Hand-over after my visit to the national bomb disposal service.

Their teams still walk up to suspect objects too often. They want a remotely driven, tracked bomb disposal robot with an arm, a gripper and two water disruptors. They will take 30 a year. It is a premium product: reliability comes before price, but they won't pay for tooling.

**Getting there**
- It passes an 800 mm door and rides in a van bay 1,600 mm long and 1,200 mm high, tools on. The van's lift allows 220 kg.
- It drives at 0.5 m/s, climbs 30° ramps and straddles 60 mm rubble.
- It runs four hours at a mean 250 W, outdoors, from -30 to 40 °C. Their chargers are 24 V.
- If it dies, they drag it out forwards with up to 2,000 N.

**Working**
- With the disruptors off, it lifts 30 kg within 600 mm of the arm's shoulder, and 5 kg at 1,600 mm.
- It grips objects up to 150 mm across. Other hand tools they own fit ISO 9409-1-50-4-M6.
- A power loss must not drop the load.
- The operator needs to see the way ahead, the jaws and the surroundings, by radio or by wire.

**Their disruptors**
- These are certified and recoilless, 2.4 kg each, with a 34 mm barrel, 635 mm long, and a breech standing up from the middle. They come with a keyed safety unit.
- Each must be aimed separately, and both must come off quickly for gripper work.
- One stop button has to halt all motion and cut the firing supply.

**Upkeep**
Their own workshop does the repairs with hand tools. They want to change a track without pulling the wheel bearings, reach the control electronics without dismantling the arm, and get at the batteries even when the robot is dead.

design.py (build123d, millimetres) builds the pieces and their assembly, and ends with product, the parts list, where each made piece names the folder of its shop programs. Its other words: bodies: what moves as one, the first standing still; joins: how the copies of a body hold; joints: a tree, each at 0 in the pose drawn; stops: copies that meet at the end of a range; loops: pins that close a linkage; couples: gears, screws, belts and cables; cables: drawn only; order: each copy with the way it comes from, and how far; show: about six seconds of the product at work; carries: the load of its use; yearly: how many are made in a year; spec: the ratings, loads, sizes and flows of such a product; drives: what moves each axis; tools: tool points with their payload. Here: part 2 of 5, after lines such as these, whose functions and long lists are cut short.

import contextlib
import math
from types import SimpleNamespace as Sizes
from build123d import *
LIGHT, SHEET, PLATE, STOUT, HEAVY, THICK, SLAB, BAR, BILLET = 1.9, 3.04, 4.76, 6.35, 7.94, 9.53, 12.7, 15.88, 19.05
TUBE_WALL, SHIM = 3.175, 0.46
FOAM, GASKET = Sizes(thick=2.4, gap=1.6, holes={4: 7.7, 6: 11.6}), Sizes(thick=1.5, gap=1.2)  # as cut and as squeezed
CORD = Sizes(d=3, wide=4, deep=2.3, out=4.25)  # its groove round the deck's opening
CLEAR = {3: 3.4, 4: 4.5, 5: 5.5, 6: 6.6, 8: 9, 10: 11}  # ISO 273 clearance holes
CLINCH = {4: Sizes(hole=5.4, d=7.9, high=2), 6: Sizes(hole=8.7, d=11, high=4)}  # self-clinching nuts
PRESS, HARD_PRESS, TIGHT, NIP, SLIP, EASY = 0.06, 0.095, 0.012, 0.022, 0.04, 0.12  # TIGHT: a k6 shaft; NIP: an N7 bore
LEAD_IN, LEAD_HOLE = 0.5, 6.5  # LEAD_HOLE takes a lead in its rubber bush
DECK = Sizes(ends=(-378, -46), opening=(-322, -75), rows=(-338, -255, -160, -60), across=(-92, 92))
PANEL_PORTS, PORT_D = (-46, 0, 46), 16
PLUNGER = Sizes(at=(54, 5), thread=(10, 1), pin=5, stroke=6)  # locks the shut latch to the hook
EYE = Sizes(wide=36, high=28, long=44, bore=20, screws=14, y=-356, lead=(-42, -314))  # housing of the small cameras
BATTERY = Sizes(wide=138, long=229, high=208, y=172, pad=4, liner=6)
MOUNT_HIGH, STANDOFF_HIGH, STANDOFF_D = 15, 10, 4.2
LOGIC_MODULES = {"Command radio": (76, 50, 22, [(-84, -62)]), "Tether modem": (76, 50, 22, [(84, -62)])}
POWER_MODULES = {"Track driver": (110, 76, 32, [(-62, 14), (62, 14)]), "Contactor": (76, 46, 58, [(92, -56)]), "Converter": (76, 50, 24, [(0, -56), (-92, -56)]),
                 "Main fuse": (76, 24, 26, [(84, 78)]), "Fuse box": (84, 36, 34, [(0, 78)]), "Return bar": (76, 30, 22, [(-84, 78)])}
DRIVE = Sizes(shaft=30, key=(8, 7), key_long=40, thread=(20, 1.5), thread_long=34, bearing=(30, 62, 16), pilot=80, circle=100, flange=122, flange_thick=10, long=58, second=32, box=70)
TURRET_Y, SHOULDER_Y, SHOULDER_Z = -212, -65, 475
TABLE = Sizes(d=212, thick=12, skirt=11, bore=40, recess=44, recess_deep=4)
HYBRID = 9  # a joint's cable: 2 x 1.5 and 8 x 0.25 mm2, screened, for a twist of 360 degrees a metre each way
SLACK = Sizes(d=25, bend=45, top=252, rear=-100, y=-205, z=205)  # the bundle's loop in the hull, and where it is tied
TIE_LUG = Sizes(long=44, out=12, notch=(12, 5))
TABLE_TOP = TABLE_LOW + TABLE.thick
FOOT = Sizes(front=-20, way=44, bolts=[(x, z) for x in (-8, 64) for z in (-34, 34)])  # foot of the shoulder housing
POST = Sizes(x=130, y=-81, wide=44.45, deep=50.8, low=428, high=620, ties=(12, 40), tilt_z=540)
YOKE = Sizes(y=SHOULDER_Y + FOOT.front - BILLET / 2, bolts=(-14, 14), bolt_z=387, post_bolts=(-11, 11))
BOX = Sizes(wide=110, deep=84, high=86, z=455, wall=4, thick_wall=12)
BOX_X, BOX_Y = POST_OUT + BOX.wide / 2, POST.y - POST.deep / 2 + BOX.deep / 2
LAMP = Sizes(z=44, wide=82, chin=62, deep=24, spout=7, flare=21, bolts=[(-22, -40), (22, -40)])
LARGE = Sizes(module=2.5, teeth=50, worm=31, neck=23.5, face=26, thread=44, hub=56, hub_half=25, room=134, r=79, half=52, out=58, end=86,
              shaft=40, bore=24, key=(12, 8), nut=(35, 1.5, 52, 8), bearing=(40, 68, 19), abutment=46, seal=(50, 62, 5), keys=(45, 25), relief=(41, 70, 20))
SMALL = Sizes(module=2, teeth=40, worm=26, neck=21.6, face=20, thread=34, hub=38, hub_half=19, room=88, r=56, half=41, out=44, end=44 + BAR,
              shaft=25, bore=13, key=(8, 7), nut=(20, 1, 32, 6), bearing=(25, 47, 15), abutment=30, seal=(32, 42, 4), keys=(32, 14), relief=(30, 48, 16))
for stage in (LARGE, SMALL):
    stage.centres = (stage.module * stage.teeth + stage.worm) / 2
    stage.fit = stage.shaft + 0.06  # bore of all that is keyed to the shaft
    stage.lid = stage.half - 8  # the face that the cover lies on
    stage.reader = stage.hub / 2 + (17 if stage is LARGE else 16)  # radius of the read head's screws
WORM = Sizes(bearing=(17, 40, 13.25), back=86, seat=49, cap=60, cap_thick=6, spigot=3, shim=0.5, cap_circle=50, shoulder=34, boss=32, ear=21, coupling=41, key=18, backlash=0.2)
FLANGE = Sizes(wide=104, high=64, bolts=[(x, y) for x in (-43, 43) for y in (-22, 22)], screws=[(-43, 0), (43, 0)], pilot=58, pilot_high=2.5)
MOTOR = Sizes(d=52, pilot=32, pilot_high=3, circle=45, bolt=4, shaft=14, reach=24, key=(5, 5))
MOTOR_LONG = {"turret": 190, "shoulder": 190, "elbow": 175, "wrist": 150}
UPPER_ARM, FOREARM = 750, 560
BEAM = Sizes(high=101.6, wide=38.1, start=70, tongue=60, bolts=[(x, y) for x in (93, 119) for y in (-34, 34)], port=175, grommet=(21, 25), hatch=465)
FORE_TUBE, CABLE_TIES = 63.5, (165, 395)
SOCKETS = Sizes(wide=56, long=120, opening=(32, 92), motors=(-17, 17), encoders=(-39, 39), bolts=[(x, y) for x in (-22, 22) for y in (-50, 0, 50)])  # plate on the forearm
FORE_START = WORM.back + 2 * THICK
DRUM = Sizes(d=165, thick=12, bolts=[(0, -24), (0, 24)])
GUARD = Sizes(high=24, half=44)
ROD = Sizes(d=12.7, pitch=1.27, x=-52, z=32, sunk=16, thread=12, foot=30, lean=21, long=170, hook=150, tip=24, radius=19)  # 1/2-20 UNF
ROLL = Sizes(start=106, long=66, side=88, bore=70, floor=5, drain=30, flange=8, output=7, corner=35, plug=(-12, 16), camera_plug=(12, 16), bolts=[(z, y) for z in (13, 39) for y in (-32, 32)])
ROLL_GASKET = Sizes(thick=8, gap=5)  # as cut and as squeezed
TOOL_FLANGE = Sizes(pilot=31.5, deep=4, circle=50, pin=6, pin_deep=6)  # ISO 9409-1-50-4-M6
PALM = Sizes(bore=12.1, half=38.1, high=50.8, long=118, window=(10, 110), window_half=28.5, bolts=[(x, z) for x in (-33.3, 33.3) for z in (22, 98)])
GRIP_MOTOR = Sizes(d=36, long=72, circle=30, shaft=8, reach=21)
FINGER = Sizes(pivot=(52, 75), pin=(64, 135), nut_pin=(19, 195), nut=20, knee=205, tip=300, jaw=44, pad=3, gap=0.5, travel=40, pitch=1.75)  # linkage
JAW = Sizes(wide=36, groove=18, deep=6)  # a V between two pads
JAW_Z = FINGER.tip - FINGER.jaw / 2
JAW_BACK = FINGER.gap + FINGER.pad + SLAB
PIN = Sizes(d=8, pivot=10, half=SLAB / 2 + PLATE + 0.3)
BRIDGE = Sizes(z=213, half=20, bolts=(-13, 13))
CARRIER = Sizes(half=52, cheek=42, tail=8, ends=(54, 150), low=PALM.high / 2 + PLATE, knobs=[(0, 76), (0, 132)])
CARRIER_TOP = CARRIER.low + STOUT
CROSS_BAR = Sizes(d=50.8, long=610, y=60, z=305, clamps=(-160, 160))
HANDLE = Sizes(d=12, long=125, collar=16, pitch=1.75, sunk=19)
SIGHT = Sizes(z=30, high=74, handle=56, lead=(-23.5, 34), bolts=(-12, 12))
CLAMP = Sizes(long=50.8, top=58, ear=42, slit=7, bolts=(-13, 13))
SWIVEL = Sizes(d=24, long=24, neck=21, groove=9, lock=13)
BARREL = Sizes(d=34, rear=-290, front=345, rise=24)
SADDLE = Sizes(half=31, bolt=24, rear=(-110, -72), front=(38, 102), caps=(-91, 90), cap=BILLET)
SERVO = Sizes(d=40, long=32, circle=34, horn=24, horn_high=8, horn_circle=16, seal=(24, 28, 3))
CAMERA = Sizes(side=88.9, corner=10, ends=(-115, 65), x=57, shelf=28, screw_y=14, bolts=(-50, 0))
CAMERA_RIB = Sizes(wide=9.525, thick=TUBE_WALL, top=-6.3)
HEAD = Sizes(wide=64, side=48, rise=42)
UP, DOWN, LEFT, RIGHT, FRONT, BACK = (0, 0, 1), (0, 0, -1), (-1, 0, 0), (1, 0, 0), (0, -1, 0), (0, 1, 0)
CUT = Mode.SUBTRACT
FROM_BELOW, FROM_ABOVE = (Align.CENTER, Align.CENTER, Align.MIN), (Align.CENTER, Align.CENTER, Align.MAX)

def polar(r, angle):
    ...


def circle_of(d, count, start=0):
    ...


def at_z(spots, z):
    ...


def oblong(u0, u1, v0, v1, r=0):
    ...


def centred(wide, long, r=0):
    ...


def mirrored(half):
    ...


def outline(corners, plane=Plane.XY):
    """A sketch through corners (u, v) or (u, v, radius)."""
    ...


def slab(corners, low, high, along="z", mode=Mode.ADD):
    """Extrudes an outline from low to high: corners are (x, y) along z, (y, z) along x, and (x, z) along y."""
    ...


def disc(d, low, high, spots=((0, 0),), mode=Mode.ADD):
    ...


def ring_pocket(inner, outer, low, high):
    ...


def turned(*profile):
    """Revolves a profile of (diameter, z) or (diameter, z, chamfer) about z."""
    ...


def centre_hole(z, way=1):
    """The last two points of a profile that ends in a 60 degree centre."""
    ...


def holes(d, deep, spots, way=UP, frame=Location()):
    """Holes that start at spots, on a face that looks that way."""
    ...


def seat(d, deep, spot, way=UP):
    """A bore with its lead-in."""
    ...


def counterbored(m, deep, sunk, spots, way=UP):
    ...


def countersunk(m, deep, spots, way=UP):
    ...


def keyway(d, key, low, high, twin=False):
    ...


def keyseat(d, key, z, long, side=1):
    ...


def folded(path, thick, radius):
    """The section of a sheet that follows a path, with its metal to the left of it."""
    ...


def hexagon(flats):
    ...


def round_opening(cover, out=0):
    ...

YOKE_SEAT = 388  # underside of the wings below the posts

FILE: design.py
def make_yoke():
    inner, outer = POST.x - POST.wide / 2, POST.x + POST.wide / 2 - 0.5
    with BuildPart() as part:
        slab(mirrored([(66, TABLE_TOP + 0.5), (72, 396, 6), (inner + 2, YOKE_SEAT, 6), (outer, YOKE_SEAT, 6), (186, 372, 3), (202, 372, 3), (202, 381, 3), (outer, 402, 6),
                       (outer, POST.low), (inner, POST.low), (inner - 4, 410, 6), (54, 421, 3), (54, 397.5, 3)]), -BILLET / 2, BILLET / 2, "y")
        counterbored(8, BILLET, 8.5, [(x, -BILLET / 2, YOKE.bolt_z) for x in YOKE.bolts], FRONT)
        holes(CLEAR[6], POST.low - YOKE_SEAT, [(side * POST.x + x, 0, POST.low) for side in (-1, 1) for x in YOKE.post_bolts])
    return part.part


def post_body(side):
    """side: -1 for the left post. Its origin is the middle of its foot."""
    half, high, deep = POST.wide / 2, POST.high - POST.low, POST.deep / 2
    slab(mirrored([(half, 0), (half, high - 14, 4), (half - 11, high, 4)]), -deep, deep, "y")
    slab(oblong(-11, -4, 22, high + 10, 3.5), -deep, 4 - deep, "y", CUT)
    slab(oblong(*sorted((side * 12.5, side * 19.5)), high - 56, high - 18, 3.5), -deep, 4 - deep, "y", CUT)
    slab(oblong(-half + 6, half - 6, 54, 84, 7), 14 - deep, deep, "y", CUT)  # lightening pockets
    slab(oblong(-half + 6, half - 6, 140, high - 18, 7), 14 - deep, deep, "y", CUT)
    holes(6, 18, [(x, YOKE.y - POST.y, 0) for x in YOKE.post_bolts], DOWN)
    counterbored(6, POST.wide, 10, [(-side * half, 4, z) for z in POST.ties], (-side, 0, 0))


def make_camera_post():
    half, z = POST.wide / 2, POST.tilt_z - POST.low
    with BuildPart() as part:
        post_body(-1)
        seat(SERVO.d + 0.2, SERVO.long, (-half, 0, z), LEFT)
        counterbored(3, POST.wide - SERVO.long, 5, [(half, 0, z + side * SERVO.circle / 2) for side in (-1, 1)], RIGHT)
        holes(9, 12, [(0, POST.deep / 2, z)], BACK)
    return part.part


def make_head_post():
    with BuildPart() as part:
        post_body(1)
    return part.part


def lid_screws(long):
    return [(x * (BOX.wide / 2 - 6), y * (long / 2 - 24)) for x in (-1, 1) for y in (-1, 1)]


LEFT_BOX = [(-BOX.wide / 2, -BOX.high / 2, 4), (BOX.wide / 2, -BOX.high / 2, 4), (BOX.wide / 2, BOX.high / 2, 22), (-BOX.wide / 2, BOX.high / 2, 8)]
VIDEO_ROOM = oblong(BOX.thick_wall - BOX.wide / 2, BOX.wide / 2 - BOX.thick_wall, 8 - BOX.high / 2, BOX.high / 2 - BOX.wall, 14)
FIRING_ROOM = centred(BOX.wide - 2 * BOX.thick_wall, BOX.deep - 2 * BOX.wall, 13)
PLUG_SPOT, BLOCK = (16, 8), Sizes(x=0, y=2, wide=56, deep=40, high=28, bolts=(-20, 20))
CAMERA_SOCKETS = {name: (BOX.wide / 2, 20, z) for name, z in (("bow", -18), ("gripper", -3), ("head", 12))}  # in the video box
FIRING_GLANDS = {name: (x, 22, -BOX.high / 2) for name, x in (("head camera", -33), ("firing", -11), ("tools", 11), ("pan", 33))}  # one for each lead
SAFETY = Sizes(z=-16, plate=oblong(-30, 30, -34, 28, 3), thick=8, bolts=[(-25, 21), (-9, 21), (25, 3), (25, -15)])  # the safety unit, on the box's front wall


def make_video_box():
    """Open to the rear."""
    half = BOX.high / 2
    with BuildPart() as part:
        slab(LEFT_BOX, -BOX.deep / 2, BOX.deep / 2, "y")
        slab(VIDEO_ROOM, 8 - BOX.deep / 2, BOX.deep / 2, "y", CUT)
        holes(4, 12, [(x, BOX.deep / 2, z) for x, z in lid_screws(BOX.high)], BACK)
        holes(6, 20, [(BOX.wide / 2, POST.y + 4 - BOX_Y, POST.low + z - BOX.z) for z in POST.ties], RIGHT)
        holes(PORT_D, 8, [(PLUG_SPOT[0], -BOX.deep / 2, PLUG_SPOT[1])], FRONT)
        holes(5, 12, [(BLOCK.x + x, BLOCK.y + 12, -half) for x in BLOCK.bolts], DOWN)
        holes(18, 8, [(BLOCK.x, BLOCK.y - 4, -half)], DOWN)
        holes(8, BOX.thick_wall + 1, CAMERA_SOCKETS.values(), RIGHT)
    return part.part


def make_video_box_lid():
    with BuildPart() as part:
        slab(LEFT_BOX, 0, SHEET)
        disc(CLEAR[4], 0, SHEET, lid_screws(BOX.high) + [(-20, 0), (20, 0)], CUT)
    return part.part


def make_box_gasket(outside, room, spots):
    with BuildPart() as part:
        slab(outside, 0, GASKET.thick)
        slab(room, 0, GASKET.thick, mode=CUT)
        disc(CLEAR[4], 0, GASKET.thick, spots, CUT)
    return part.part


def make_video_box_gasket():
    return make_box_gasket(LEFT_BOX, VIDEO_ROOM, lid_screws(BOX.high))


def make_firing_box_gasket():
    return make_box_gasket(centred(BOX.wide, BOX.deep, 3), FIRING_ROOM, lid_screws(BOX.deep + 24))


def make_junction_block():
    with BuildPart() as part:
        slab(centred(BLOCK.wide, BLOCK.deep, 5), -BLOCK.high, 0)
        counterbored(5, BLOCK.high, 6, [(x, 12, -BLOCK.high) for x in BLOCK.bolts], DOWN)
        holes(18, BLOCK.high - 4, [(0, -4, 0)])
        holes(12, BLOCK.wide / 2, [(BLOCK.wide / 2, -4, -BLOCK.high / 2)], RIGHT)
    return part.part


def make_firing_box():
    """Open at the top."""
    half, rim = BOX.high / 2, BOX.high / 2 - SHEET - GASKET.gap
    with BuildPart() as part:
        slab(centred(BOX.wide, BOX.deep, 3), -half, rim)
        slab(FIRING_ROOM, 7 - half, half, mode=CUT)
        holes(4, 12, at_z(lid_screws(BOX.deep + 24), rim))
        holes(6, BOX.thick_wall, [(-BOX.wide / 2, POST.y + 4 - BOX_Y, POST.low + z - BOX.z) for z in POST.ties], LEFT)
        holes(CLEAR[4], BOX.wall, [(x, -BOX.deep / 2, z) for x, z in SAFETY.bolts], FRONT)
        holes(12, 7, FIRING_GLANDS.values(), DOWN)
    return part.part


def make_firing_box_lid():
    with BuildPart() as part:
        slab(centred(BOX.wide, BOX.deep, 3), 0, SHEET)
        disc(CLEAR[4], 0, SHEET, lid_screws(BOX.deep + 24), CUT)
        seat(SERVO.seal[1], SHEET, (0, 0, SHEET))
        disc(CLEAR[3], 0, SHEET, circle_of(SERVO.circle, 2), CUT)
    return part.part


def make_lamp_housing():
    """Its origin lies under the middle of the lamp."""
    half, mouth = LAMP.wide / 2, LAMP.wide / 2 + LAMP.spout
    with BuildPart() as part:
        slab([(-half, -LAMP.chin, 26), (half, -LAMP.chin, 26), (half, half - 4, half), (-half, half - 4, half)], 0, LAMP.deep)
        fillet(part.edges().group_by(Axis.Z)[-1], 9)
        slab(oblong(half - 6, mouth, -16, 1, 2), 0, 13)
        disc(40, 0, LAMP.deep - 5, mode=CUT)
        disc(PORT_D + 0.4, 0, LAMP.deep, mode=CUT)
        slab([(0, -12), (mouth - LAMP.flare, -12, 10), (mouth, -12 - LAMP.flare), (mouth, -3), (0, -3)], 0, 9, mode=CUT)  # the lead's channel turns down under the spout
        counterbored(4, LAMP.deep, 8, at_z(LAMP.bolts, LAMP.deep))
    return part.part


# ---------------------------------------------------------------- worm joints


def lid_bolts(stage):
    return circle_of(stage.room + 12, 6, 30 if stage is LARGE else 0)


def cap_bolts():
    return circle_of(WORM.cap_circle, 6, 30)


def front_bearing(stage):
    """Where the worm's front bearing begins."""
    return WORM.cap_thick + WORM.spigot - stage.r


def worm_housing(stage, underside):
    """underside: the corners from the front round to the back, below the worm."""
    r, top, low, (_, cup, wide) = stage.r, stage.centres + WORM.boss, stage.centres - WORM.boss, stage.bearing
    slab([*underside, (WORM.back, low), (WORM.back, top), (-r, top, 1)], -stage.half, stage.lid)
    slab(oblong(WORM.back - WORM.ear, WORM.back, low, top), -FLANGE.wide / 2, FLANGE.wide / 2)
    seat(stage.room, stage.lid + stage.hub_half - 3, (0, 0, stage.lid))
    seat(cup - NIP, wide + 3, (0, 0, 3 - stage.hub_half))
    seat(stage.seal[1], stage.seal[2], (0, 0, -stage.half), DOWN)
    disc(stage.seal[1] - 2, -stage.half, 0, mode=CUT)  # room for the bearing's cage
    ring_pocket(*stage.relief[:2], -stage.half, stage.relief[2] - stage.half)
    holes(5, 14, at_z(lid_bolts(stage), stage.lid))
    holes(WORM.cap + 0.5, WORM.cap_thick, [(-r, stage.centres, 0)], LEFT)
    seat(WORM.bearing[1] - NIP, r - WORM.cap_thick + WORM.seat, (WORM.cap_thick - r, stage.centres, 0), LEFT)
    seat(WORM.shoulder, WORM.back - WORM.seat, (WORM.back, stage.centres, 0), RIGHT)
    holes(4, 12, [(WORM.cap_thick - r, stage.centres + y, z) for y, z in cap_bolts()], LEFT)
    holes(8, WORM.ear, [(WORM.back, stage.centres + y, z) for z, y in FLANGE.bolts], RIGHT)
    holes(5, 16, [(WORM.back, stage.centres + y, z) for z, y in FLANGE.screws], RIGHT)
    holes(LEAD_HOLE, WORM.back, [(WORM.back, 0, stage.hub_half - 5)], RIGHT)  # for the encoder's lead


def make_shoulder_housing():
    r, sole = LARGE.r, TABLE_TOP - SHOULDER_Z
    with BuildPart() as part:
        worm_housing(LARGE, [(-r, 2 - r, 45), (FOOT.front, 2 - r), (FOOT.front, sole), (WORM.back, sole)])
        holes(10, 24, [(x, sole, z) for x, z in FOOT.bolts], FRONT)
        slab(oblong(-SHOULDER_Y - TABLE.bore / 2, WORM.back + 30, -TABLE.bore / 2, TABLE.bore / 2, TABLE.bore / 2), sole, sole + FOOT.way, "y", CUT)  # way for the harness
        holes(8, 20, [(FOOT.front, YOKE.bolt_z - SHOULDER_Z, z) for z in YOKE.bolts], LEFT)
        holes(4, 10, [(-r, LAMP.z + y, z) for z, y in LAMP.bolts], LEFT)
        holes(4, 12, [(x, LARGE.centres + WORM.boss, z) for x, z in ROOF_BOLTS], BACK)
    return part.part


ROOF_BOLTS = [(x, z) for x in (-56, 52) for z in (-32, 32)]


def make_shoulder_roof():
    with BuildPart() as part:
        slab(oblong(-LARGE.r - 5, WORM.back, -LARGE.half - 2, LARGE.half + 2, 6), 0, SHEET)
        disc(CLEAR[4], 0, SHEET, ROOF_BOLTS, CUT)
    return part.part


def make_elbow_housing():
    r = LARGE.r
    with BuildPart() as part:
        worm_housing(LARGE, [(-r, -r, r), (WORM.back, -r, r - 10)])
        holes(ROD.d, ROD.sunk + 5, [(ROD.x, LARGE.centres + WORM.boss, ROD.z)], BACK)
    return part.part


def make_wrist_housing():
    r = SMALL.r
    with BuildPart() as part:
        worm_housing(SMALL, [(-r, -r, r), (40, -r, r), (WORM.back, -12, 10)])
    return part.part


def make_joint_cover(stage):
    cup, wide, (_, seal, thick) = stage.bearing[1] - NIP, stage.bearing[2], stage.seal
    with BuildPart() as part:
        turned((cup, stage.hub_half, LEAD_IN), (stage.room - EASY, stage.hub_half, 1), (stage.room - EASY, stage.lid + SHIM), (2 * stage.r, stage.lid + SHIM),
               (2 * stage.r, stage.half, LEAD_IN), (seal, stage.half, LEAD_IN), (seal, stage.half - thick), (seal - 2, stage.half - thick),
               (seal - 2, stage.hub_half + wide), (cup, stage.hub_half + wide))
        disc(CLEAR[5], stage.lid, stage.half, lid_bolts(stage), CUT)
        holes(3, 9, at_z(circle_of(2 * stage.reader, 2), stage.hub_half), DOWN)
        if stage is LARGE:
            ring_pocket(stage.relief[0], 61, stage.half - 15, stage.half)
    return part.part


def make_large_cover():
    return make_joint_cover(LARGE)


def make_small_cover():
    return make_joint_cover(SMALL)


def make_cover_shim(stage):
    """Its thickness is picked at assembly to preload the tapered bearings."""
    with BuildPart() as part:
        disc(2 * stage.r, 0, SHIM)
        disc(stage.room + 0.4, 0, SHIM, mode=CUT)
        disc(CLEAR[5], 0, SHIM, lid_bolts(stage), CUT)
    return part.part


def make_large_shim():
    return make_cover_shim(LARGE)


def make_small_shim():
    return make_cover_shim(SMALL)


def tooth_gap(stage, z):
    """The gap that the worm's thread sweeps out of its wheel, z off the wheel's middle plane."""
    m, pitch = stage.module, stage.module * stage.teeth / 2
    root, top = stage.centres - math.sqrt((stage.worm / 2 + 1.25 * m) ** 2 - z ** 2), pitch + 1.7 * m

    def swept(r, turn, side):
        depth = stage.centres - r * math.cos(turn)
        half = math.pi * m / 4 + WORM.backlash / 2 - (math.hypot(depth, z) - stage.worm / 2) * math.tan(math.radians(20))
        return turn + (half + side * m / 2 * math.atan2(z, depth) - r * math.sin(turn)) / pitch

    def flank(r, side):
        return polar(r, side * math.degrees(max(swept(r, math.acos(root / r) * k / 40, side) for k in range(-40, 41))))

    with BuildSketch(Plane.XY.offset(z)) as sketch:
        with BuildLine():
            flanks = [Spline(*[flank(root + (top - root) * share, side) for share in (0.02, 0.15, 0.4, 0.7, 1)]) for side in (-1, 1)]
            for end in (0, 1):
                Line(flanks[0] @ end, flanks[1] @ end)
        make_face()
    return sketch.sketch


def make_worm_wheel(stage):
    """Throated, so that its teeth wrap the worm and bear along lines."""
    half, shoulder = stage.face / 2, stage.abutment + 2
    with BuildPart() as gap:
        loft([tooth_gap(stage, (half + 0.2) * k / 3) for k in range(-3, 4)])
    with BuildPart() as part:
        disc(stage.module * (stage.teeth + 3), -half, half)
        Torus(stage.centres, stage.worm / 2 - stage.module, mode=CUT)
        with PolarLocations(0, stage.teeth, 180 / stage.teeth):
            add(gap.part, mode=CUT)
        turned((0, -stage.hub_half), (shoulder, -stage.hub_half), (stage.hub, 3 - stage.hub_half), (stage.hub, stage.hub_half - 3), (shoulder, stage.hub_half), (0, stage.hub_half))
        seat(stage.fit, stage.hub_half, (0, 0, stage.hub_half))
        seat(stage.fit, stage.hub_half, (0, 0, -stage.hub_half), DOWN)
        keyway(stage.shaft, stage.key, -stage.hub_half, stage.hub_half, twin=True)
        if stage is LARGE:
            disc(20, -half, half, circle_of(84, 8, 22.5), CUT)
    return part.part


def make_large_worm_wheel():
    return make_worm_wheel(LARGE)


def make_small_worm_wheel():
    return make_worm_wheel(SMALL)


def groove_floor(stage):
    """Width of a worm's groove at its root."""
    return round(stage.module * (math.pi / 2 - 2.5 * math.tan(math.radians(20))) + 0.1, 2)


WORM_END = WORM.seat + 4 + WORM.key
WORM_KEY = WORM_END - 0.3 - WORM.key / 2


def make_worm(stage):
    """One start, right-handed, with straight flanks of 20 degrees."""
    lead, root, tip, half = math.pi * stage.module, stage.worm / 2 - 1.25 * stage.module, stage.worm + 2 * stage.module, stage.thread / 2
    journal, wide, start = WORM.bearing[0] + TIGHT, WORM.bearing[2], front_bearing(stage)
    floor, mouth = groove_floor(stage) / 2, groove_floor(stage) / 2 + 2.45 * stage.module * math.tan(math.radians(20))
    section = outline([(root, -floor), (root + 2.45 * stage.module, -mouth), (root + 2.45 * stage.module, mouth), (root, floor)], Plane.XZ)
    turn = Solid.sweep(section.face(), Wire([Edge.make_helix(lead, lead, stage.worm / 2)]), is_frenet=True)
    with BuildPart() as part:
        turned(*centre_hole(start, -1)[::-1], (journal, start, LEAD_IN), (journal, start + wide), (stage.neck, start + wide), (stage.neck, -half), (tip, -half), (tip, half), (stage.neck, half),
               (stage.neck, WORM.seat - wide), (journal, WORM.seat - wide), (journal, WORM.seat + 1, LEAD_IN), (MOTOR.shaft - SLIP, WORM.seat + 1),
               (MOTOR.shaft - SLIP, WORM_END, LEAD_IN), (0, WORM_END))
        for k in range(-4, 4):
            add(Rot(0, 0, 90) * Pos(0, 0, (k + 0.25) * lead) * turn, mode=CUT)
        keyseat(MOTOR.shaft, MOTOR.key, WORM_KEY, WORM.key + MOTOR.key[0])
    return part.part


def make_large_worm():
    return make_worm(LARGE)


def make_small_worm():
    return make_worm(SMALL)


def make_worm_coupling():
    with BuildPart() as part:
        turned((MOTOR.shaft, 0, LEAD_IN), (26, 0, 1.5), (26, WORM.coupling, 1.5), (MOTOR.shaft, WORM.coupling, LEAD_IN))
        keyway(MOTOR.shaft, MOTOR.key, 0, WORM.coupling)
    return part.part


def make_worm_cap():
    fit = WORM.bearing[1] - EASY
    with BuildPart() as part:
        turned((0, 0), (WORM.shoulder, 0), (WORM.shoulder, WORM.shim - WORM.spigot), (fit, WORM.shim - WORM.spigot, LEAD_IN), (fit, 0), (WORM.cap, 0), (WORM.cap, WORM.cap_thick), (0, WORM.cap_thick))
        countersunk(4, WORM.cap_thick, at_z(cap_bolts(), WORM.cap_thick))
    return part.part


def shaft_keys(stage):
    """Middle and length of the pairs of square-ended keys: the wheel's, and those at the two ends, which the locknuts shut in."""
    end = stage.end - 0.2 - stage.keys[1] / 2
    return [(0, stage.keys[0])] + [(side * end, stage.keys[1]) for side in (-1, 1)]


def make_joint_shaft(stage):
    thread, pitch, _, nut = stage.nut
    step, relief = stage.end - 1, thread - 1.6 * pitch
    half = [(stage.shaft + TIGHT, step, LEAD_IN), (relief, step), (relief, step + 2.5), (thread, step + 2.5), (thread, stage.end + nut + 1.5, 1), (stage.bore, stage.end + nut + 1.5)]
    with BuildPart() as part:
        turned(*half, *[(d, -z, *rest) for d, z, *rest in reversed(half)])
        for z, long in shaft_keys(stage):
            for side in (-1, 1):
                keyseat(stage.shaft, stage.key, z, long + stage.key[0], side)
    return part.part


def make_large_shaft():
    return make_joint_shaft(LARGE)


def make_small_shaft():
    return make_joint_shaft(SMALL)


def make_seal_sleeve(stage):
    """Its neck clears the bearing's cage."""
    low, (d, _, thick) = stage.hub_half + stage.bearing[2], stage.seal
    with BuildPart() as part:
        turned((stage.fit, low, LEAD_IN), (stage.abutment, low), (stage.abutment, stage.half - thick - 0.5), (d, stage.half - thick - 0.5, LEAD_IN), (d, stage.out, LEAD_IN), (stage.fit, stage.out, LEAD_IN))
    return part.part


def make_large_sleeve():
    return make_seal_sleeve(LARGE)


def make_small_sleeve():
    return make_seal_sleeve(SMALL)


def flange_plate(bore):
    slab(centred(FLANGE.wide, FLANGE.high, 3), 0, THICK)
    disc(bore, 0, THICK, mode=CUT)
    disc(CLEAR[8], 0, THICK, FLANGE.bolts, CUT)


def make_motor_plate():
    """Its spigot centres it on the worm's axis; its recess centres the motor, and its rim the forearm."""
    top, spigot, rim = THICK + FLANGE.pilot_high, WORM.shoulder - SLIP, FLANGE.pilot - EASY
    with BuildPart() as part:
        flange_plate(27)
        turned((27, -WORM.spigot), (spigot, -WORM.spigot), (spigot, 0), (rim, 0), (rim, top), (MOTOR.d + 1, top), (MOTOR.d + 1, THICK), (27, THICK))
        seat(MOTOR.pilot, MOTOR.pilot_high + 0.5, (0, 0, THICK))
        countersunk(MOTOR.bolt, THICK, at_z(circle_of(MOTOR.circle, 4, 45), 0), DOWN)
        countersunk(5, THICK, at_z(FLANGE.screws, THICK))
    return part.part


# ---------------------------------------------------------------- arm


def make_arm_hub():
    """x runs into the beam, z outward from the hub's inner face."""
    half, inside, end = BEAM.high / 2, BEAM.high / 2 - TUBE_WALL - 0.2, BEAM.start + BEAM.tongue
    with BuildPart() as part:
        slab([(-half, -half, half), (BEAM.start, -half), (BEAM.start, half), (-half, half, half)], 0, BEAM.wide)
        slab([(BEAM.start, -inside), (end, -inside, 3), (end, inside, 3), (BEAM.start, inside)], TUBE_WALL + 0.3, BEAM.wide - TUBE_WALL)
        slab(oblong(BEAM.start + 6, end + 30, -23, 23, 14), 0, BEAM.wide, mode=CUT)
        for side in (-1, 1):  # reliefs for the beam's end
            slab(oblong(BEAM.start, BEAM.start + 11, side * inside - 6, side * inside + 6, 5.5), 0, BEAM.wide, mode=CUT)
        seat(LARGE.fit, BEAM.wide, (0, 0, 0), DOWN)
        disc(66, LARGE.end - LARGE.out, BEAM.wide, mode=CUT)
        keyway(LARGE.shaft, LARGE.key, 0, BEAM.wide, twin=True)
        slab([(12, 6 - half, 7), (BEAM.start - 7, 6 - half, 7), (BEAM.start - 7, half - 6, 7), (12, half - 6, 7), (37, 15, 36), (37, -15, 36)], 0, BEAM.wide - 6, mode=CUT)  # lightening pocket
        holes(8, 22, at_z(BEAM.bolts, BEAM.wide - TUBE_WALL))
    return part.part


BEAM_PORTS = [(BEAM.port, 1), (UPPER_ARM - BEAM.port, -1)]
HAND_HOLE = Sizes(long=92, high=38, bolts=[(-38, 0), (38, 0)])


def make_arm_beam():
    """x runs from one joint's axis to the other's, z outward from the inner face."""
    half = BEAM.high / 2
    with BuildPart() as part:
        slab(oblong(-half, half, 0, BEAM.wide), BEAM.start, UPPER_ARM - BEAM.start, "x")
        slab(oblong(TUBE_WALL - half, half - TUBE_WALL, TUBE_WALL, BEAM.wide - TUBE_WALL), 0, UPPER_ARM, "x", CUT)
        holes(CLEAR[8], TUBE_WALL, at_z(BEAM.bolts + [(UPPER_ARM - x, y) for x, y in BEAM.bolts], BEAM.wide))
        for x, side in BEAM_PORTS:
            holes(BEAM.grommet[1], TUBE_WALL, [(x, side * half, BEAM.wide / 2)], (0, side, 0))
        middle = UPPER_ARM - BEAM.hatch
        slab(oblong(middle - 28, middle + 28, -12, 12, 12), BEAM.wide - TUBE_WALL, BEAM.wide, mode=CUT)
        holes(3, TUBE_WALL, [(middle + x, y, BEAM.wide) for x, y in HAND_HOLE.bolts])
    return part.part


def make_hand_hole_cover():
    with BuildPart() as part:
        slab(centred(HAND_HOLE.long, HAND_HOLE.high, 4), 0, SHEET)
        disc(CLEAR[3], 0, SHEET, HAND_HOLE.bolts, CUT)
    return part.part


def make_cable_drum():
    """Fixed to its bracket; spare lead is wound on it by hand."""
    d, thick = DRUM.d, DRUM.thick
    with BuildPart() as part:
        turned((24, 0), (d, 0, 1), (d, 3), (d - 24, 3), (d - 24, thick - 3), (d, thick - 3), (d, thick, 1), (24, thick))
        disc(5, 0, thick, DRUM.bolts, CUT)
    return part.part


def make_drum_bracket():
    """Stands on the beam's outer face and reaches over the drum to the elbow's axis."""
    half, end = GUARD.half, BEAM.start + BEAM.tongue
    with BuildPart() as part:
        slab([(-22, -half + 6, 20), (end, -half, 8), (end, half, 8), (-22, half - 6, 20)], 0, GUARD.high)
        disc(DRUM.d + 4, 0, DRUM.thick + 1, mode=CUT)
        disc(CLEAR[8], 0, GUARD.high, BEAM.bolts, CUT)
        disc(CLEAR[5], 0, GUARD.high, DRUM.bolts, CUT)
    return part.part


def make_guide_rod():
    with BuildPart() as part:
        with BuildLine(Plane.XZ) as path:
            foot = Line((0, -ROD.sunk), (0, ROD.foot))
            knee = JernArc((0, ROD.foot), (0, 1), ROD.radius, -ROD.lean)
            shank = PolarLine(knee @ 1, ROD.long, 90 - ROD.lean)
            hook = JernArc(shank @ 1, shank % 1, ROD.radius, -ROD.hook)
            PolarLine(hook @ 1, ROD.tip, 90 - ROD.lean - ROD.hook)
        with BuildSketch(Plane.XY.offset(-ROD.sunk)):
            Circle(ROD.d / 2)
        sweep(path=path.wire())
    return part.part


def make_forearm_tube():
    long = FOREARM - 2 * FORE_START
    with BuildPart() as part:
        slab(centred(FORE_TUBE, FORE_TUBE), 0, long)
        slab(centred(FORE_TUBE - 2 * TUBE_WALL, FORE_TUBE - 2 * TUBE_WALL), 0, long, mode=CUT)
        slab([(x, FORE_PORT - FORE_START + z, r) for x, z, r in centred(*SOCKETS.opening, 10)], 0, FORE_TUBE / 2, "y", CUT)
        holes(4, TUBE_WALL, [(x, FORE_TUBE / 2, FORE_PORT - FORE_START + z) for x, z in SOCKETS.bolts], BACK)
    return part.part


FORE_PORT = WORM.back + THICK + MOTOR_LONG["elbow"] + 22  # between the two motors


def make_socket_plate():
    """Shuts the forearm's hand hole, through which the motors' leads are plugged to its sockets."""
    with BuildPart() as part:
        slab(centred(SOCKETS.wide, SOCKETS.long, 6), 0, HEAVY)
        disc(CLEAR[4], 0, HEAVY, SOCKETS.bolts, CUT)
        disc(PORT_D, 0, HEAVY, [(0, y) for y in SOCKETS.motors], CUT)
        disc(8, 0, HEAVY, [(0, y) for y in SOCKETS.encoders], CUT)
    return part.part


def make_socket_gasket():
    return make_box_gasket(centred(SOCKETS.wide, SOCKETS.long, 6), centred(*SOCKETS.opening, 10), SOCKETS.bolts)


def make_forearm_flange():
    with BuildPart() as part:
        flange_plate(MOTOR.d + 2)
        seat(FLANGE.pilot, FLANGE.pilot_high + 0.5, (0, 0, THICK))
    return part.part


# ---------------------------------------------------------------- hand


def make_wrist_cheek():
    """x runs forward from the wrist's axis."""
    end, half = ROLL.start + ROLL.long - 14, ROLL.side / 2 - 2
    with BuildPart() as part:
        slab([(-32, -30, 28), (ROLL.start, -half, 30), (end, -half, 6), (end, half, 6), (ROLL.start, half, 30), (-32, 30, 28)], 0, BAR)
        slab(oblong(44, ROLL.start - 6, -14, 14, 14), 0, BAR, mode=CUT)
        seat(SMALL.fit, BAR, (0, 0, 0), DOWN)
        keyway(SMALL.shaft, SMALL.key, 0, BAR, twin=True)
        counterbored(6, BAR, 6.5, [(ROLL.start + z, y, BAR) for z, y in ROLL.bolts])
    return part.part


ROLL_CORNERS = [(x * ROLL.corner, y * ROLL.corner) for x in (-1, 1) for y in (-1, 1)]


def make_roll_housing():
    with BuildPart() as part:
        slab(centred(ROLL.side, ROLL.side, 4), 0, ROLL.long)
        seat(ROLL.bore, ROLL.long - ROLL.floor, (0, 0, ROLL.long))
        disc(ROLL.drain, 0, ROLL.floor, mode=CUT)
        holes(5, 16, at_z(ROLL_CORNERS, ROLL.long))
        for d, (x, z) in ((PORT_D, ROLL.plug), (8, ROLL.camera_plug)):
            holes(d, 18, [(x, ROLL.side / 2, z)], BACK)
        for side in (-1, 1):
            holes(6, 16, [(side * ROLL.side / 2, y, z) for z, y in ROLL.bolts], (side, 0, 0))
    return part.part


def make_roll_gasket():
    """Behind the roll actuator: it shuts the room of the sockets' terminals, and leaves the hollow shaft its drain."""
    return make_ring(ROLL.drain, ROLL.bore - 1, ROLL_GASKET.thick)


def make_gripper_body():
    half = PALM.high / 2
    with BuildPart() as part:
        slab(centred(2 * PALM.half, PALM.high), 0, PALM.long)
        turned((0, -TOOL_FLANGE.deep), (TOOL_FLANGE.pilot - SLIP, -TOOL_FLANGE.deep, LEAD_IN), (TOOL_FLANGE.pilot - SLIP, 0), (0, 0))
        slab(oblong(-PALM.window_half, PALM.window_half, *PALM.window, 5), -half, half, "y", CUT)
        disc(CLEAR[6], 0, PALM.long, circle_of(TOOL_FLANGE.circle, 4, 45), CUT)  # through the front wall too, for the key
        disc(PALM.bore, -TOOL_FLANGE.deep, PALM.long, mode=CUT)
        countersunk(3, PALM.long - PALM.window[1], at_z(circle_of(GRIP_MOTOR.circle, 4), PALM.long))
        for side in (-1, 1):
            holes(5, 16, [(x, side * half, z) for x, z in PALM.bolts], (0, side, 0))
    return part.part


def make_gripper_plate():
    x, z = FINGER.pivot
    with BuildPart() as part:
        slab(mirrored([(PALM.half + 3, 1, 4), (x + 14, z - 22, 20), (x + 14, z + 22, 20), (BRIDGE.half + 2, BRIDGE.z + 9, 6)]), 0, PLATE)
        disc(PIN.d, 0, PLATE, [(-x, z), (x, z)], CUT)
        disc(LEAD_HOLE, 0, PLATE, [SIGHT.lead], CUT)
        disc(CLEAR[5], 0, PLATE, PALM.bolts + [(u, BRIDGE.z) for u in BRIDGE.bolts], CUT)
        disc(CLINCH[6].hole, 0, PLATE, CARRIER.knobs, CUT)
        countersunk(5, PLATE, [(0, SIGHT.z + u, 0) for u in SIGHT.bolts], DOWN)
    return part.part


GRIP_COLLAR = PALM.long + 4
GRIP_THREAD = (GRIP_COLLAR + 22, BRIDGE.z - SLAB / 2 - 0.3)


def make_gripper_screw():
    start, end = PALM.window[1] + 1, BRIDGE.z + SLAB / 2
    with BuildPart() as part:
        turned((0, start), (12, start, LEAD_IN), (12, GRIP_COLLAR), (24, GRIP_COLLAR, LEAD_IN), (24, GRIP_COLLAR + 18, LEAD_IN), (9.4, GRIP_COLLAR + 18), (9.4, GRIP_THREAD[0]),
               (12, GRIP_THREAD[0]), (12, GRIP_THREAD[1], 1), (8 - SLIP, GRIP_THREAD[1]), (8 - SLIP, end, LEAD_IN), *centre_hole(end))
        holes(GRIP_MOTOR.shaft + 0.1, GRIP_MOTOR.reach + 2, [(0, 0, start)], DOWN)
        holes(5, 12, [(12, 0, GRIP_COLLAR + 5)], RIGHT)
    return part.part


def make_gripper_nut():
    """Slides between the gripper's plates; its wings take the links."""
    x, half = FINGER.nut_pin[0], PALM.high / 2 - 0.2
    with BuildPart() as part:
        slab(centred(20, 2 * half), -FINGER.nut / 2, FINGER.nut / 2)
        slab(centred(2 * x + 18, FINGER.nut, 9), -SLAB / 2, SLAB / 2, "y")
        disc(12, -FINGER.nut / 2, FINGER.nut / 2, mode=CUT)
        holes(8.1, SLAB, [(side * x, SLAB / 2, 0) for side in (-1, 1)], BACK)
    return part.part


def make_screw_bridge():
    with BuildPart() as part:
        slab(centred(2 * BRIDGE.half, PALM.high), -SLAB / 2, SLAB / 2)
        seat(10, SLAB, (0, 0, SLAB / 2))
        for side in (-1, 1):
            holes(5, 16, [(x, side * PALM.high / 2, 0) for x in BRIDGE.bolts], (0, side, 0))
    return part.part


LINK_LONG = math.dist(FINGER.pin, FINGER.nut_pin)


def make_gripper_link():
    with BuildPart() as part:
        slab(oblong(-8, LINK_LONG + 8, -8, 8, 8), -PLATE / 2, PLATE / 2)
        disc(PIN.d, -PLATE / 2, PLATE / 2, [(0, 0), (LINK_LONG, 0)], CUT)
    return part.part


def make_link_pin():
    """Headed, with a groove for a DIN 6799 clip."""
    d, half = PIN.d - SLIP, PIN.half
    with BuildPart() as part:
        turned((0, -half - 3), (12, -half - 3, LEAD_IN), (12, -half), (d, -half), (d, half), (6, half), (6, half + 0.9), (d, half + 0.9), (d, half + 3, LEAD_IN), (0, half + 3))
    return part.part


def make_finger_pin():
    """Its shoulders keep it between the gripper's plates."""
    half = PALM.high / 2 - 0.1
    end = [(PIN.pivot, half), (PIN.d - SLIP, half), (PIN.d - SLIP, half + PLATE - 0.2, LEAD_IN), (0, half + PLATE - 0.2)]
    with BuildPart() as part:
        turned(*[(d, -z, *rest) for d, z, *rest in reversed(end)], *end)
    return part.part


JAW_BOLTS, FINGER_TIP_WIDE = (-13.5, 13.5), 15
JAW_LAND = (FINGER.jaw - JAW.groove) / 2


def make_finger():
    (x, z), root = FINGER.pivot, FINGER.tip - FINGER.jaw - 2
    with BuildPart() as part:
        slab([(x - 12, z - 12, 12), (x + 12, z - 12, 12), (FINGER.pin[0] + 12, FINGER.pin[1], 30), (x + 12, FINGER.knee + 8, 40),
              (JAW_BACK + FINGER_TIP_WIDE, root + 2, 10), (JAW_BACK + FINGER_TIP_WIDE, FINGER.tip, 4), (JAW_BACK, FINGER.tip), (JAW_BACK, root - 10, 10), (x - 12, FINGER.knee, 20)], -SLAB / 2, SLAB / 2, "y")
        holes(15, SLAB, [(x, SLAB / 2, z)], BACK)
        holes(8.1, SLAB, [(FINGER.pin[0], SLAB / 2, FINGER.pin[1])], BACK)
        holes(CLEAR[5], FINGER_TIP_WIDE, [(JAW_BACK + FINGER_TIP_WIDE, 0, JAW_Z + u) for u in JAW_BOLTS], RIGHT)
    return part.part


def make_finger_bush():
    half = PALM.high / 2 - 0.2
    with BuildPart() as part:
        turned((10.1, -half), (14.6, -half, LEAD_IN), (14.6, -SLAB / 2 - 1), (15 + PRESS, -SLAB / 2), (15 + PRESS, SLAB / 2), (18, SLAB / 2), (18, half, LEAD_IN), (10.1, half))
    return part.part


def make_jaw():
    """Pipes and handles seat in its V."""
    with BuildPart() as part:
        slab([(-FINGER.jaw / 2, 0), (-JAW.groove / 2, 0), (0, JAW.deep, 6), (JAW.groove / 2, 0), (FINGER.jaw / 2, 0), (FINGER.jaw / 2, SLAB, 2), (-FINGER.jaw / 2, SLAB, 2)], -JAW.wide / 2, JAW.wide / 2, "x")
        disc(5, 0, SLAB, [(0, u) for u in JAW_BOLTS], CUT)
    return part.part


def make_jaw_pad():
    with BuildPart() as part:
        slab(centred(JAW.wide, JAW_LAND, 1), 0, FINGER.pad)
    return part.part


# ---------------------------------------------------------------- tools


def make_carrier_base():
    """Two screw heads of the gripper's plate locate it, and two knobs hold it down."""
    with BuildPart() as part:
        slab(oblong(-CARRIER.half, CARRIER.half, *CARRIER.ends, 4), 0, STOUT)
        disc(9, 0, STOUT, [(x, z) for x, z in PALM.bolts if z > CARRIER.ends[0]], CUT)
        disc(7, 0, STOUT, CARRIER.knobs, CUT)
    return part.part

def make_carrier_cheek():
    """x runs forward, y up."""
    front, r = CARRIER.ends[1], CROSS_BAR.d / 2
    with BuildPart() as part:
        slab([(CARRIER.tail, CARRIER_TOP), (front + 40, CARRIER_TOP, 60), (CROSS_BAR.z - 10, CROSS_BAR.y - r + 2), (CROSS_BAR.z - 10, CROSS_BAR.y + r - 2),
              (front, CARRIER_TOP + 46, 60), (CARRIER.tail, CARRIER_TOP + 34, 6)], 0, STOUT)
        disc(CROSS_BAR.d, 0, STOUT, [(CROSS_BAR.z, CROSS_BAR.y)], CUT)
    return part.part


def make_cross_bar():
    with BuildPart() as part:
        disc(CROSS_BAR.d, -CROSS_BAR.long / 2, CROSS_BAR.long / 2)
        disc(CROSS_BAR.d - 2 * TUBE_WALL, -CROSS_BAR.long / 2, CROSS_BAR.long / 2, mode=CUT)
    return part.part


def make_sight_post():
    with BuildPart() as part:
        slab(centred(EYE.wide + 2, 38, 3), 0, SIGHT.high)
        holes(5, 16, [(0, u, 0) for u in SIGHT.bolts], DOWN)
        holes(3, 10, [(side * EYE.screws, 0, SIGHT.high) for side in (-1, 1)])
        holes(HANDLE.d, HANDLE.sunk + 7, [(-EYE.wide / 2 - 1, 0, SIGHT.handle)], LEFT)
    return part.part


def make_carrier_handle():
    with BuildPart() as part:
        turned((0, -HANDLE.sunk), (HANDLE.d, -HANDLE.sunk, 1), (HANDLE.d, -3.5), (9.6, -3.5), (9.6, 0), (HANDLE.collar, 0), (HANDLE.collar, 4, 1), (HANDLE.d, 4),
               (HANDLE.d, HANDLE.long, 2), *centre_hole(HANDLE.long))
    return part.part


def make_bar_clamp():
    """z runs along the bar, y up, and the slit lies toward x."""
    half, ear, r = CLAMP.long / 2, CLAMP.slit / 2 + 12, CROSS_BAR.d / 2 + 5
    with BuildPart() as part:
        slab([(-r, -r, r), (r - 6, -r, 18), (r, -ear, 5), (CLAMP.ear + 8, -ear, 2), (CLAMP.ear + 8, ear, 2), (r, ear, 5), (r, CLAMP.top, 3), (-r - 4, CLAMP.top, 3),
              (-r - 4, r, 5), (-r, r - 10, 10)], -half, half)
        seat(CROSS_BAR.d, half, (0, 0, half))
        seat(CROSS_BAR.d, half, (0, 0, -half), DOWN)
        slab(oblong(0, CLAMP.ear + 10, -CLAMP.slit / 2, CLAMP.slit / 2), -half, half, mode=CUT)
        slab(oblong(CLAMP.top - 21, CLAMP.top - 14, -15, 15, 3.5), -r - 4, -r + 4, "x", CUT)
        holes(CLEAR[6], ear, [(CLAMP.ear, ear, z) for z in CLAMP.bolts], BACK)
        holes(6, 2 * ear, [(CLAMP.ear, ear, z) for z in CLAMP.bolts], BACK)
        seat(SWIVEL.d, SWIVEL.long + 1, (0, CLAMP.top, 0), BACK)
        holes(8, half, [(0, CLAMP.top - SWIVEL.lock, -half)], DOWN)
    return part.part


def make_swivel_pin():
    """Fast under the cradle. The screw in the clamp's side bears in its groove: eased, it lets the cradle turn but not lift out."""
    d, low, high = SWIVEL.d - SLIP, -SWIVEL.lock - SWIVEL.groove / 2, SWIVEL.groove / 2 - SWIVEL.lock
    with BuildPart() as part:
        turned((10, -SWIVEL.long), (d, -SWIVEL.long, 1), (d, low), (SWIVEL.neck, low), (SWIVEL.neck, high), (d, high), (d, 0, LEAD_IN), (10, 0))
    return part.part


def saddle_bolts(ends):
    return [(side * 17, ends[0] + 9) for side in (-1, 1)]


def make_cradle_plate():
    """y runs forward along the barrel."""
    with BuildPart() as part:
        slab(oblong(-SADDLE.half + 2, SADDLE.half - 2, SADDLE.rear[0], SADDLE.front[1] - 20, 5), 0, THICK)
        countersunk(10, THICK, [(0, 0, THICK)])
        disc(CLEAR[6], 0, THICK, saddle_bolts(SADDLE.rear) + saddle_bolts(SADDLE.front), CUT)
    return part.part


def saddle(ends, cap):
    """z runs along the barrel's axis, y up."""
    slab(oblong(-SADDLE.half, SADDLE.half, -BARREL.rise, -0.5, 2), *ends)
    disc(BARREL.d, *ends, mode=CUT)
    holes(6, 12, [(x, -BARREL.rise, z) for x, z in saddle_bolts(ends)], FRONT)
    holes(6, 18, [(side * SADDLE.bolt, -0.5, cap) for side in (-1, 1)], BACK)


def make_rear_saddle():
    with BuildPart() as part:
        saddle(SADDLE.rear, SADDLE.caps[0])
    return part.part


def make_front_saddle():
    """With a fork at its side for a pointer."""
    half, end, low = SADDLE.half, SADDLE.front[1], -BARREL.rise
    with BuildPart() as part:
        saddle(SADDLE.front, SADDLE.caps[1])
        slab([(half - 4, low), (half + 8, low, 5), (half + 18, low - 12, 6), (half + 50, low - 12, 10), (half + 50, 2, 3), (half + 41, 2, 3), (half + 41, low - 2, 8),
              (half + 24, low - 2, 8), (half + 24, -4, 3), (half + 15, -4, 3), (half + 13, low + 11, 4), (half, low + 11, 4), (half, -4), (half - 4, -4)], end - 24, end)
    return part.part


def make_barrel_cap():
    with BuildPart() as part:
        slab(mirrored([(SADDLE.half, 0.5), (SADDLE.half, 15, 2), (17, 15, 4), (10, 25, 10)]), -SADDLE.cap / 2, SADDLE.cap / 2)
        disc(BARREL.d, -SADDLE.cap / 2, SADDLE.cap / 2, mode=CUT)
        holes(CLEAR[6], 15, [(side * SADDLE.bolt, 15, 0) for side in (-1, 1)], BACK)
    return part.part


# ---------------------------------------------------------------- cameras


def make_camera_bracket():
    """Its origin lies on the servo's horn; z runs forward, y up, and the shelf stands out toward -x."""
    with BuildPart() as part:
        slab(folded([(0, -16), (0, CAMERA.shelf), (-CAMERA.x - 36, CAMERA.shelf)], PLATE, 6), -70, 24)
        slab([(-17, -71), (4, -71), (4, -34, 10), (-17, -16)], -PLATE, 0, "x", CUT)
        holes(CLEAR[3], PLATE, [(0, y, z) for y, z in circle_of(SERVO.horn_circle, 4, 45)], RIGHT)
        holes(CLEAR[5], PLATE, [(-CAMERA.x, CAMERA.shelf, z) for z in CAMERA.bolts], BACK)
    return part.part


CAMERA_SCREWS = (CAMERA.ends[0] + 7, CAMERA.ends[1] - 7)
CAMERA_INSIDE = CAMERA.side - 2 * TUBE_WALL
CAMERA_GLAND, CAMERA_TUBE = 40, (CAMERA.ends[0] + FOAM.gap, CAMERA.ends[1] - FOAM.gap)


def make_camera_tube():
    half = CAMERA.side / 2
    with BuildPart() as part:
        slab(centred(CAMERA.side, CAMERA.side, CAMERA.corner), *CAMERA_TUBE)
        slab(centred(CAMERA_INSIDE, CAMERA_INSIDE, CAMERA.corner - TUBE_WALL), *CAMERA_TUBE, mode=CUT)
        holes(CLEAR[4], CAMERA.side, [(half, CAMERA.screw_y, z) for z in CAMERA_SCREWS], RIGHT)
        holes(CLEAR[5], TUBE_WALL, [(0, -half, z) for z in CAMERA.bolts], FRONT)
        holes(12, TUBE_WALL, [(0, -half, CAMERA_GLAND)], FRONT)
    return part.part


def make_camera_rib():
    """Along each side of the tube, under the hood's edge."""
    with BuildPart() as part:
        slab(centred(CAMERA_RIB.thick, CAMERA_RIB.wide), *CAMERA_TUBE)
    return part.part


def make_camera_gasket():
    with BuildPart() as part:
        slab(centred(CAMERA.side, CAMERA.side, CAMERA.corner), 0, FOAM.thick)
        slab(centred(CAMERA_INSIDE - 0.4, CAMERA_INSIDE - 0.4, CAMERA.corner - 3), 0, FOAM.thick, mode=CUT)
    return part.part


def camera_plug():
    slab(centred(CAMERA.side, CAMERA.side, CAMERA.corner), 0, 6)
    slab(centred(CAMERA_INSIDE - 0.4, CAMERA_INSIDE - 0.4, CAMERA.corner - 3), -13, 0)
    for side in (-1, 1):
        holes(4, 12, [(side * CAMERA_INSIDE / 2, CAMERA.screw_y, -7)], (side, 0, 0))


def make_camera_bezel():
    with BuildPart() as part:
        camera_plug()
        slab(centred(66, 74, 8), -13, 6, mode=CUT)
        slab(centred(82, 82, 8), 3, 6, mode=CUT)
    return part.part


def make_camera_back():
    with BuildPart() as part:
        camera_plug()
        slab(centred(66, 74, 8), -13, 2, mode=CUT)
    return part.part


def make_camera_hood():
    half, top, front = CAMERA.side / 2, CAMERA.side / 2 + 9, CAMERA.ends[1] + 36
    with BuildPart() as part:
        slab(folded(mirrored([(-half, -6), (-half, top)]), LIGHT, 10), CAMERA.ends[0] - 8, front)
        slab([(-7, front - 32), (-7, front + 1), (22, front + 1)], -half - 5, half + 5, "x", CUT)
        holes(CLEAR[4], CAMERA.side + 10, [(half + 5, CAMERA.screw_y, z) for z in CAMERA_SCREWS], RIGHT)
    return part.part


HEAD_ARM = HEAD.wide / 2 + SERVO.horn_high - 5  # inner face of the yoke's arm


def make_head_yoke():
    with BuildPart() as part:
        slab(folded([(-HEAD_ARM - SHEET, HEAD.rise + 15), (-HEAD_ARM - SHEET, 0), (15, 0)], SHEET, 4), -16, 16, "y")
        disc(CLEAR[3], 0, SHEET, circle_of(SERVO.horn_circle, 4, 45), CUT)
        disc(LEAD_HOLE, 0, SHEET, mode=CUT)
        holes(CLEAR[3], SHEET, [(-HEAD_ARM, y, HEAD.rise + z) for y, z in circle_of(SERVO.horn_circle, 4, 45)], RIGHT)
    return part.part


HEAD_EYE, VISOR_BOLTS = HEAD.wide / 2 - 13, [(18, -14), (18, 14)]


def make_head_housing():
    """x is the tilt axis, and the camera looks toward -y."""
    half, side = HEAD.wide / 2, HEAD.side / 2
    with BuildPart() as part:
        slab(centred(HEAD.side, HEAD.side, 5), -half, half, "x")
        seat(SERVO.d + 0.2, SERVO.long, (-half, 0, 0), LEFT)
        counterbored(3, HEAD.wide - SERVO.long, 6.5, [(half, 0, z * SERVO.circle / 2) for z in (-1, 1)], RIGHT)
        seat(EYE.bore, 22, (HEAD_EYE, -side, 0), FRONT)
        holes(13, HEAD.side, [(HEAD_EYE, -side, 0)], FRONT)
        holes(9, half + HEAD_EYE, [(-half, 7, 0)], LEFT)  # for the servo's lead
        holes(3, 9, at_z(VISOR_BOLTS, side))
    return part.part


def make_head_visor():
    with BuildPart() as part:
        slab(oblong(-HEAD.wide / 2, HEAD.wide / 2, -HEAD.side / 2 - 14, HEAD.side / 2, 6), 0, SHEET)
        disc(CLEAR[3], 0, SHEET, VISOR_BOLTS, CUT)
    return part.part


# ---------------------------------------------------------------- bought parts

LEAD_BUSH = (3, 7, 10)
SCREW_KINDS = {"Cap screw": "ISO4762", "Button screw": "ISO7380", "Countersunk screw": "ISO10642", "Hexagon bolt": "ISO4017", "Set screw": "ISO4026"}
FLATS = {8: 13, 10: 16, 12: 18, 12.7: 19.05, 16: 24, 20: 30}


def make_screw(name):
    kind, size = name.split(",")[0].rsplit(" M", 1)
    d, long = map(int, size.split("x"))
    with BuildPart() as part:
        if kind == "Cap screw":
            head, top = {3: 5.5, 4: 7, 5: 8.5, 6: 10, 8: 13}[d], d
            turned((0, -long), (d, -long), (d, 0), (head, 0), (head, top, 0.1 * d), (0, top))
        elif kind == "Button screw":
            head, top = {3: 5.7, 4: 7.6, 5: 9.5, 6: 10.5, 8: 14}[d], 0.55 * d
            turned((0, -long), (d, -long), (d, 0), (head, 0), (0.9 * head, 0.4 * top), (0.75 * d, top), (0, top))
        elif kind == "Countersunk screw":
            top = 0
            turned((0, -long), (d, -long), (d, -0.62 * d), (2.24 * d, 0), (0, 0))
        else:
            top = 0
            disc(d, -long, 0)
        if kind == "Hexagon bolt":
            slab(hexagon(FLATS[d]), 0, 0.65 * d)
        else:
            slab(hexagon({"Cap screw": 0.8, "Set screw": 0.5}.get(kind, 0.6) * d), top - 0.4 * d, top, mode=CUT)
    return part.part


def make_nut(d, high, collar=0):
    with BuildPart() as part:
        slab(hexagon(FLATS[d]), 0, high)
        if collar:
            disc(0.9 * FLATS[d], high, high + collar)
        disc(d, 0, high + collar, mode=CUT)
    return part.part


def make_ring(bore, outside, high):
    with BuildPart() as part:
        turned((bore, 0), (outside, 0), (outside, high), (bore, high))
    return part.part


def make_circlip(groove, outside, thick):
    with BuildPart() as part:
        disc(outside, 0, thick)
        disc(groove, 0, thick, mode=CUT)
        slab([(0, 0), (outside, -outside / 5), (outside, outside / 5)], 0, thick, mode=CUT)
    return part.part


def make_clinch_nut(m):
    nut = CLINCH[m]
    with BuildPart() as part:
        turned((m, -0.9), (nut.hole, -0.9), (nut.hole, 0), (nut.d, 0), (nut.d, nut.high), (m, nut.high))
    return part.part


def make_clinch_stud():
    with BuildPart() as part:
        turned((0, 0), (5, 0), (5, 8, 0.6), (0, 8))
    return part.part


def make_deck_cord():
    path = outline(round_opening(DECK, CORD.out)).wire()
    with BuildPart() as part:
        with BuildSketch(Plane(path @ 0, z_dir=path % 0)):
            Circle(CORD.d / 2)
        sweep(path=path)
    return part.part


def make_tie(corners):
    with BuildPart() as part:
        inside = outline(corners)
        with BuildSketch():
            add(inside)
            offset(amount=1.5)
            add(inside, mode=CUT)
        extrude(amount=3.8, both=True)
    return part.part


def make_cable_tie():
    """Round the forearm and the leads at its side."""
    half = FORE_TUBE / 2
    return make_tie([(half, -half), (half + 3.2, 0), (half, half), (-half, half), (-half - HYBRID - 0.4, 18), (-half - HYBRID - 0.4, -12), (-half, -half)])


def make_harness_tie():
    """Round the turret's bundle and its lug."""
    r = SLACK.d / 2
    back = TIE_LUG.notch[1] - TIE_LUG.out - r
    return make_tie([(back, -SHEET / 2), (-r / 2, -r, 6), (r, -r, r - 1), (r, r, r - 1), (-r / 2, r, 6), (back, SHEET / 2)])


def make_inner_ring(bore, outside, wide):
    return make_ring(bore, bore + 0.32 * (outside - bore), wide)


def make_outer_ring(bore, outside, wide):
    return make_ring(bore + 0.32 * (outside - bore) + 0.1, outside, wide)


def make_locknut(stage):
    d, _, outside, high = stage.nut
    with BuildPart() as part:
        turned((d, 0), (outside, 0), (outside, high, 1.5), (d, high))
        with PolarLocations(outside / 2, 4, 45):
            Box(4, 5, high, align=FROM_BELOW, mode=CUT)
    return part.part


def make_key(wide, high, long, square=False):
    with BuildPart() as part:
        slab(centred(wide, long, 0 if square else wide / 2), 0, high, "x")
    return part.part


def make_o_ring(bore, cord):
    with BuildPart() as part:
        Torus((bore + cord) / 2, cord / 2)
    return part.part


def make_dowel(d, long):
    with BuildPart() as part:
        turned((0, 0), (d, 0, LEAD_IN), (d, long, LEAD_IN), (0, long))
    return part.part


def make_plunger_body():
    with BuildPart() as part:
        slab(hexagon(12), 0, 5)
        disc(PLUNGER.thread[0], -4.5, 0)
        disc(PLUNGER.pin + 0.1, -4.5, 5, mode=CUT)
    return part.part


def make_plunger_pin():
    tip = -4.5 - PLUNGER.stroke
    with BuildPart() as part:
        turned((0, tip), (PLUNGER.pin, tip, LEAD_IN), (PLUNGER.pin, 5), (11, 5), (11, 11), (18, 13), (18, 17, 1), (0, 17))
    return part.part


def make_star_knob():
    with BuildPart() as part:
        turned((0, -16), (6, -16), (6, 0), (14, 0), (14, 10), (32, 12), (32, 20, 2), (0, 20))
        disc(10, 10, 20, circle_of(36, 6), CUT)
    return part.part


def make_rubber_mount():
    with BuildPart() as part:
        turned((0, 6), (5, 6), (5, 0), (18, 0), (18, MOUNT_HIGH), (5, MOUNT_HIGH), (5, MOUNT_HIGH - 6), (0, MOUNT_HIGH - 6))
    return part.part


def make_battery():
    with BuildPart() as part:
        slab(centred(BATTERY.wide, BATTERY.long, 6), 0, BATTERY.high)
        disc(16, BATTERY.high, BATTERY.high + 5, [(0, -90), (0, 90)])
    return part.part


def make_module(name):
    wide, long, high, _ = {**LOGIC_MODULES, **POWER_MODULES}[name]
    with BuildPart() as part:
        slab(centred(wide, long, 3), 0, 2)
        slab(centred(wide - 22, long, 3), 2, high)
        disc(CLEAR[4], 0, 2, [(side * (wide / 2 - 5), 0) for side in (-1, 1)], CUT)
    return part.part


def make_safety_unit():
    with BuildPart() as part:
        slab(SAFETY.plate, 0, SAFETY.thick, "y")
        slab(oblong(-28, 28, SAFETY.z - 17, SAFETY.z + 17, 3), 0, 30, "y")
        holes(4, SAFETY.thick, [(x, 0, z) for x, z in SAFETY.bolts], FRONT)
    return part.part


def make_video_encoder():
    with BuildPart() as part:
        slab(centred(56, 36, 3), 0, 30)
        holes(4, 9, [(-20, 0, 0), (20, 0, 0)], DOWN)
    return part.part


TRACK_MOTOR = 105  # from the output's axis to the motor's


def make_track_gearmotor():
    with BuildPart() as part:
        slab(oblong(-66, TRACK_MOTOR + 60, -66, 66, 36), -DRIVE.box, 0)
        disc(DRIVE.pilot - 0.3, 0, 3)
        disc(112, -DRIVE.box - 84, -DRIVE.box, [(TRACK_MOTOR, 0)])
        disc(84, -DRIVE.box - 112, -DRIVE.box - 84, [(TRACK_MOTOR, 0)])
        disc(46, -DRIVE.box, 3, mode=CUT)
        holes(8, 18, at_z(circle_of(DRIVE.circle, 4, 45), 0))
    return part.part


def make_track_gearmotor_output():
    with BuildPart() as part:
        turned((CLEAR[8], -DRIVE.box), (45.9, -DRIVE.box), (45.9, 0), (DRIVE.shaft, 0), (DRIVE.shaft, 5 - DRIVE.box), (CLEAR[8], 5 - DRIVE.box))
        keyway(DRIVE.shaft, DRIVE.key, 5 - DRIVE.box, 0)
    return part.part
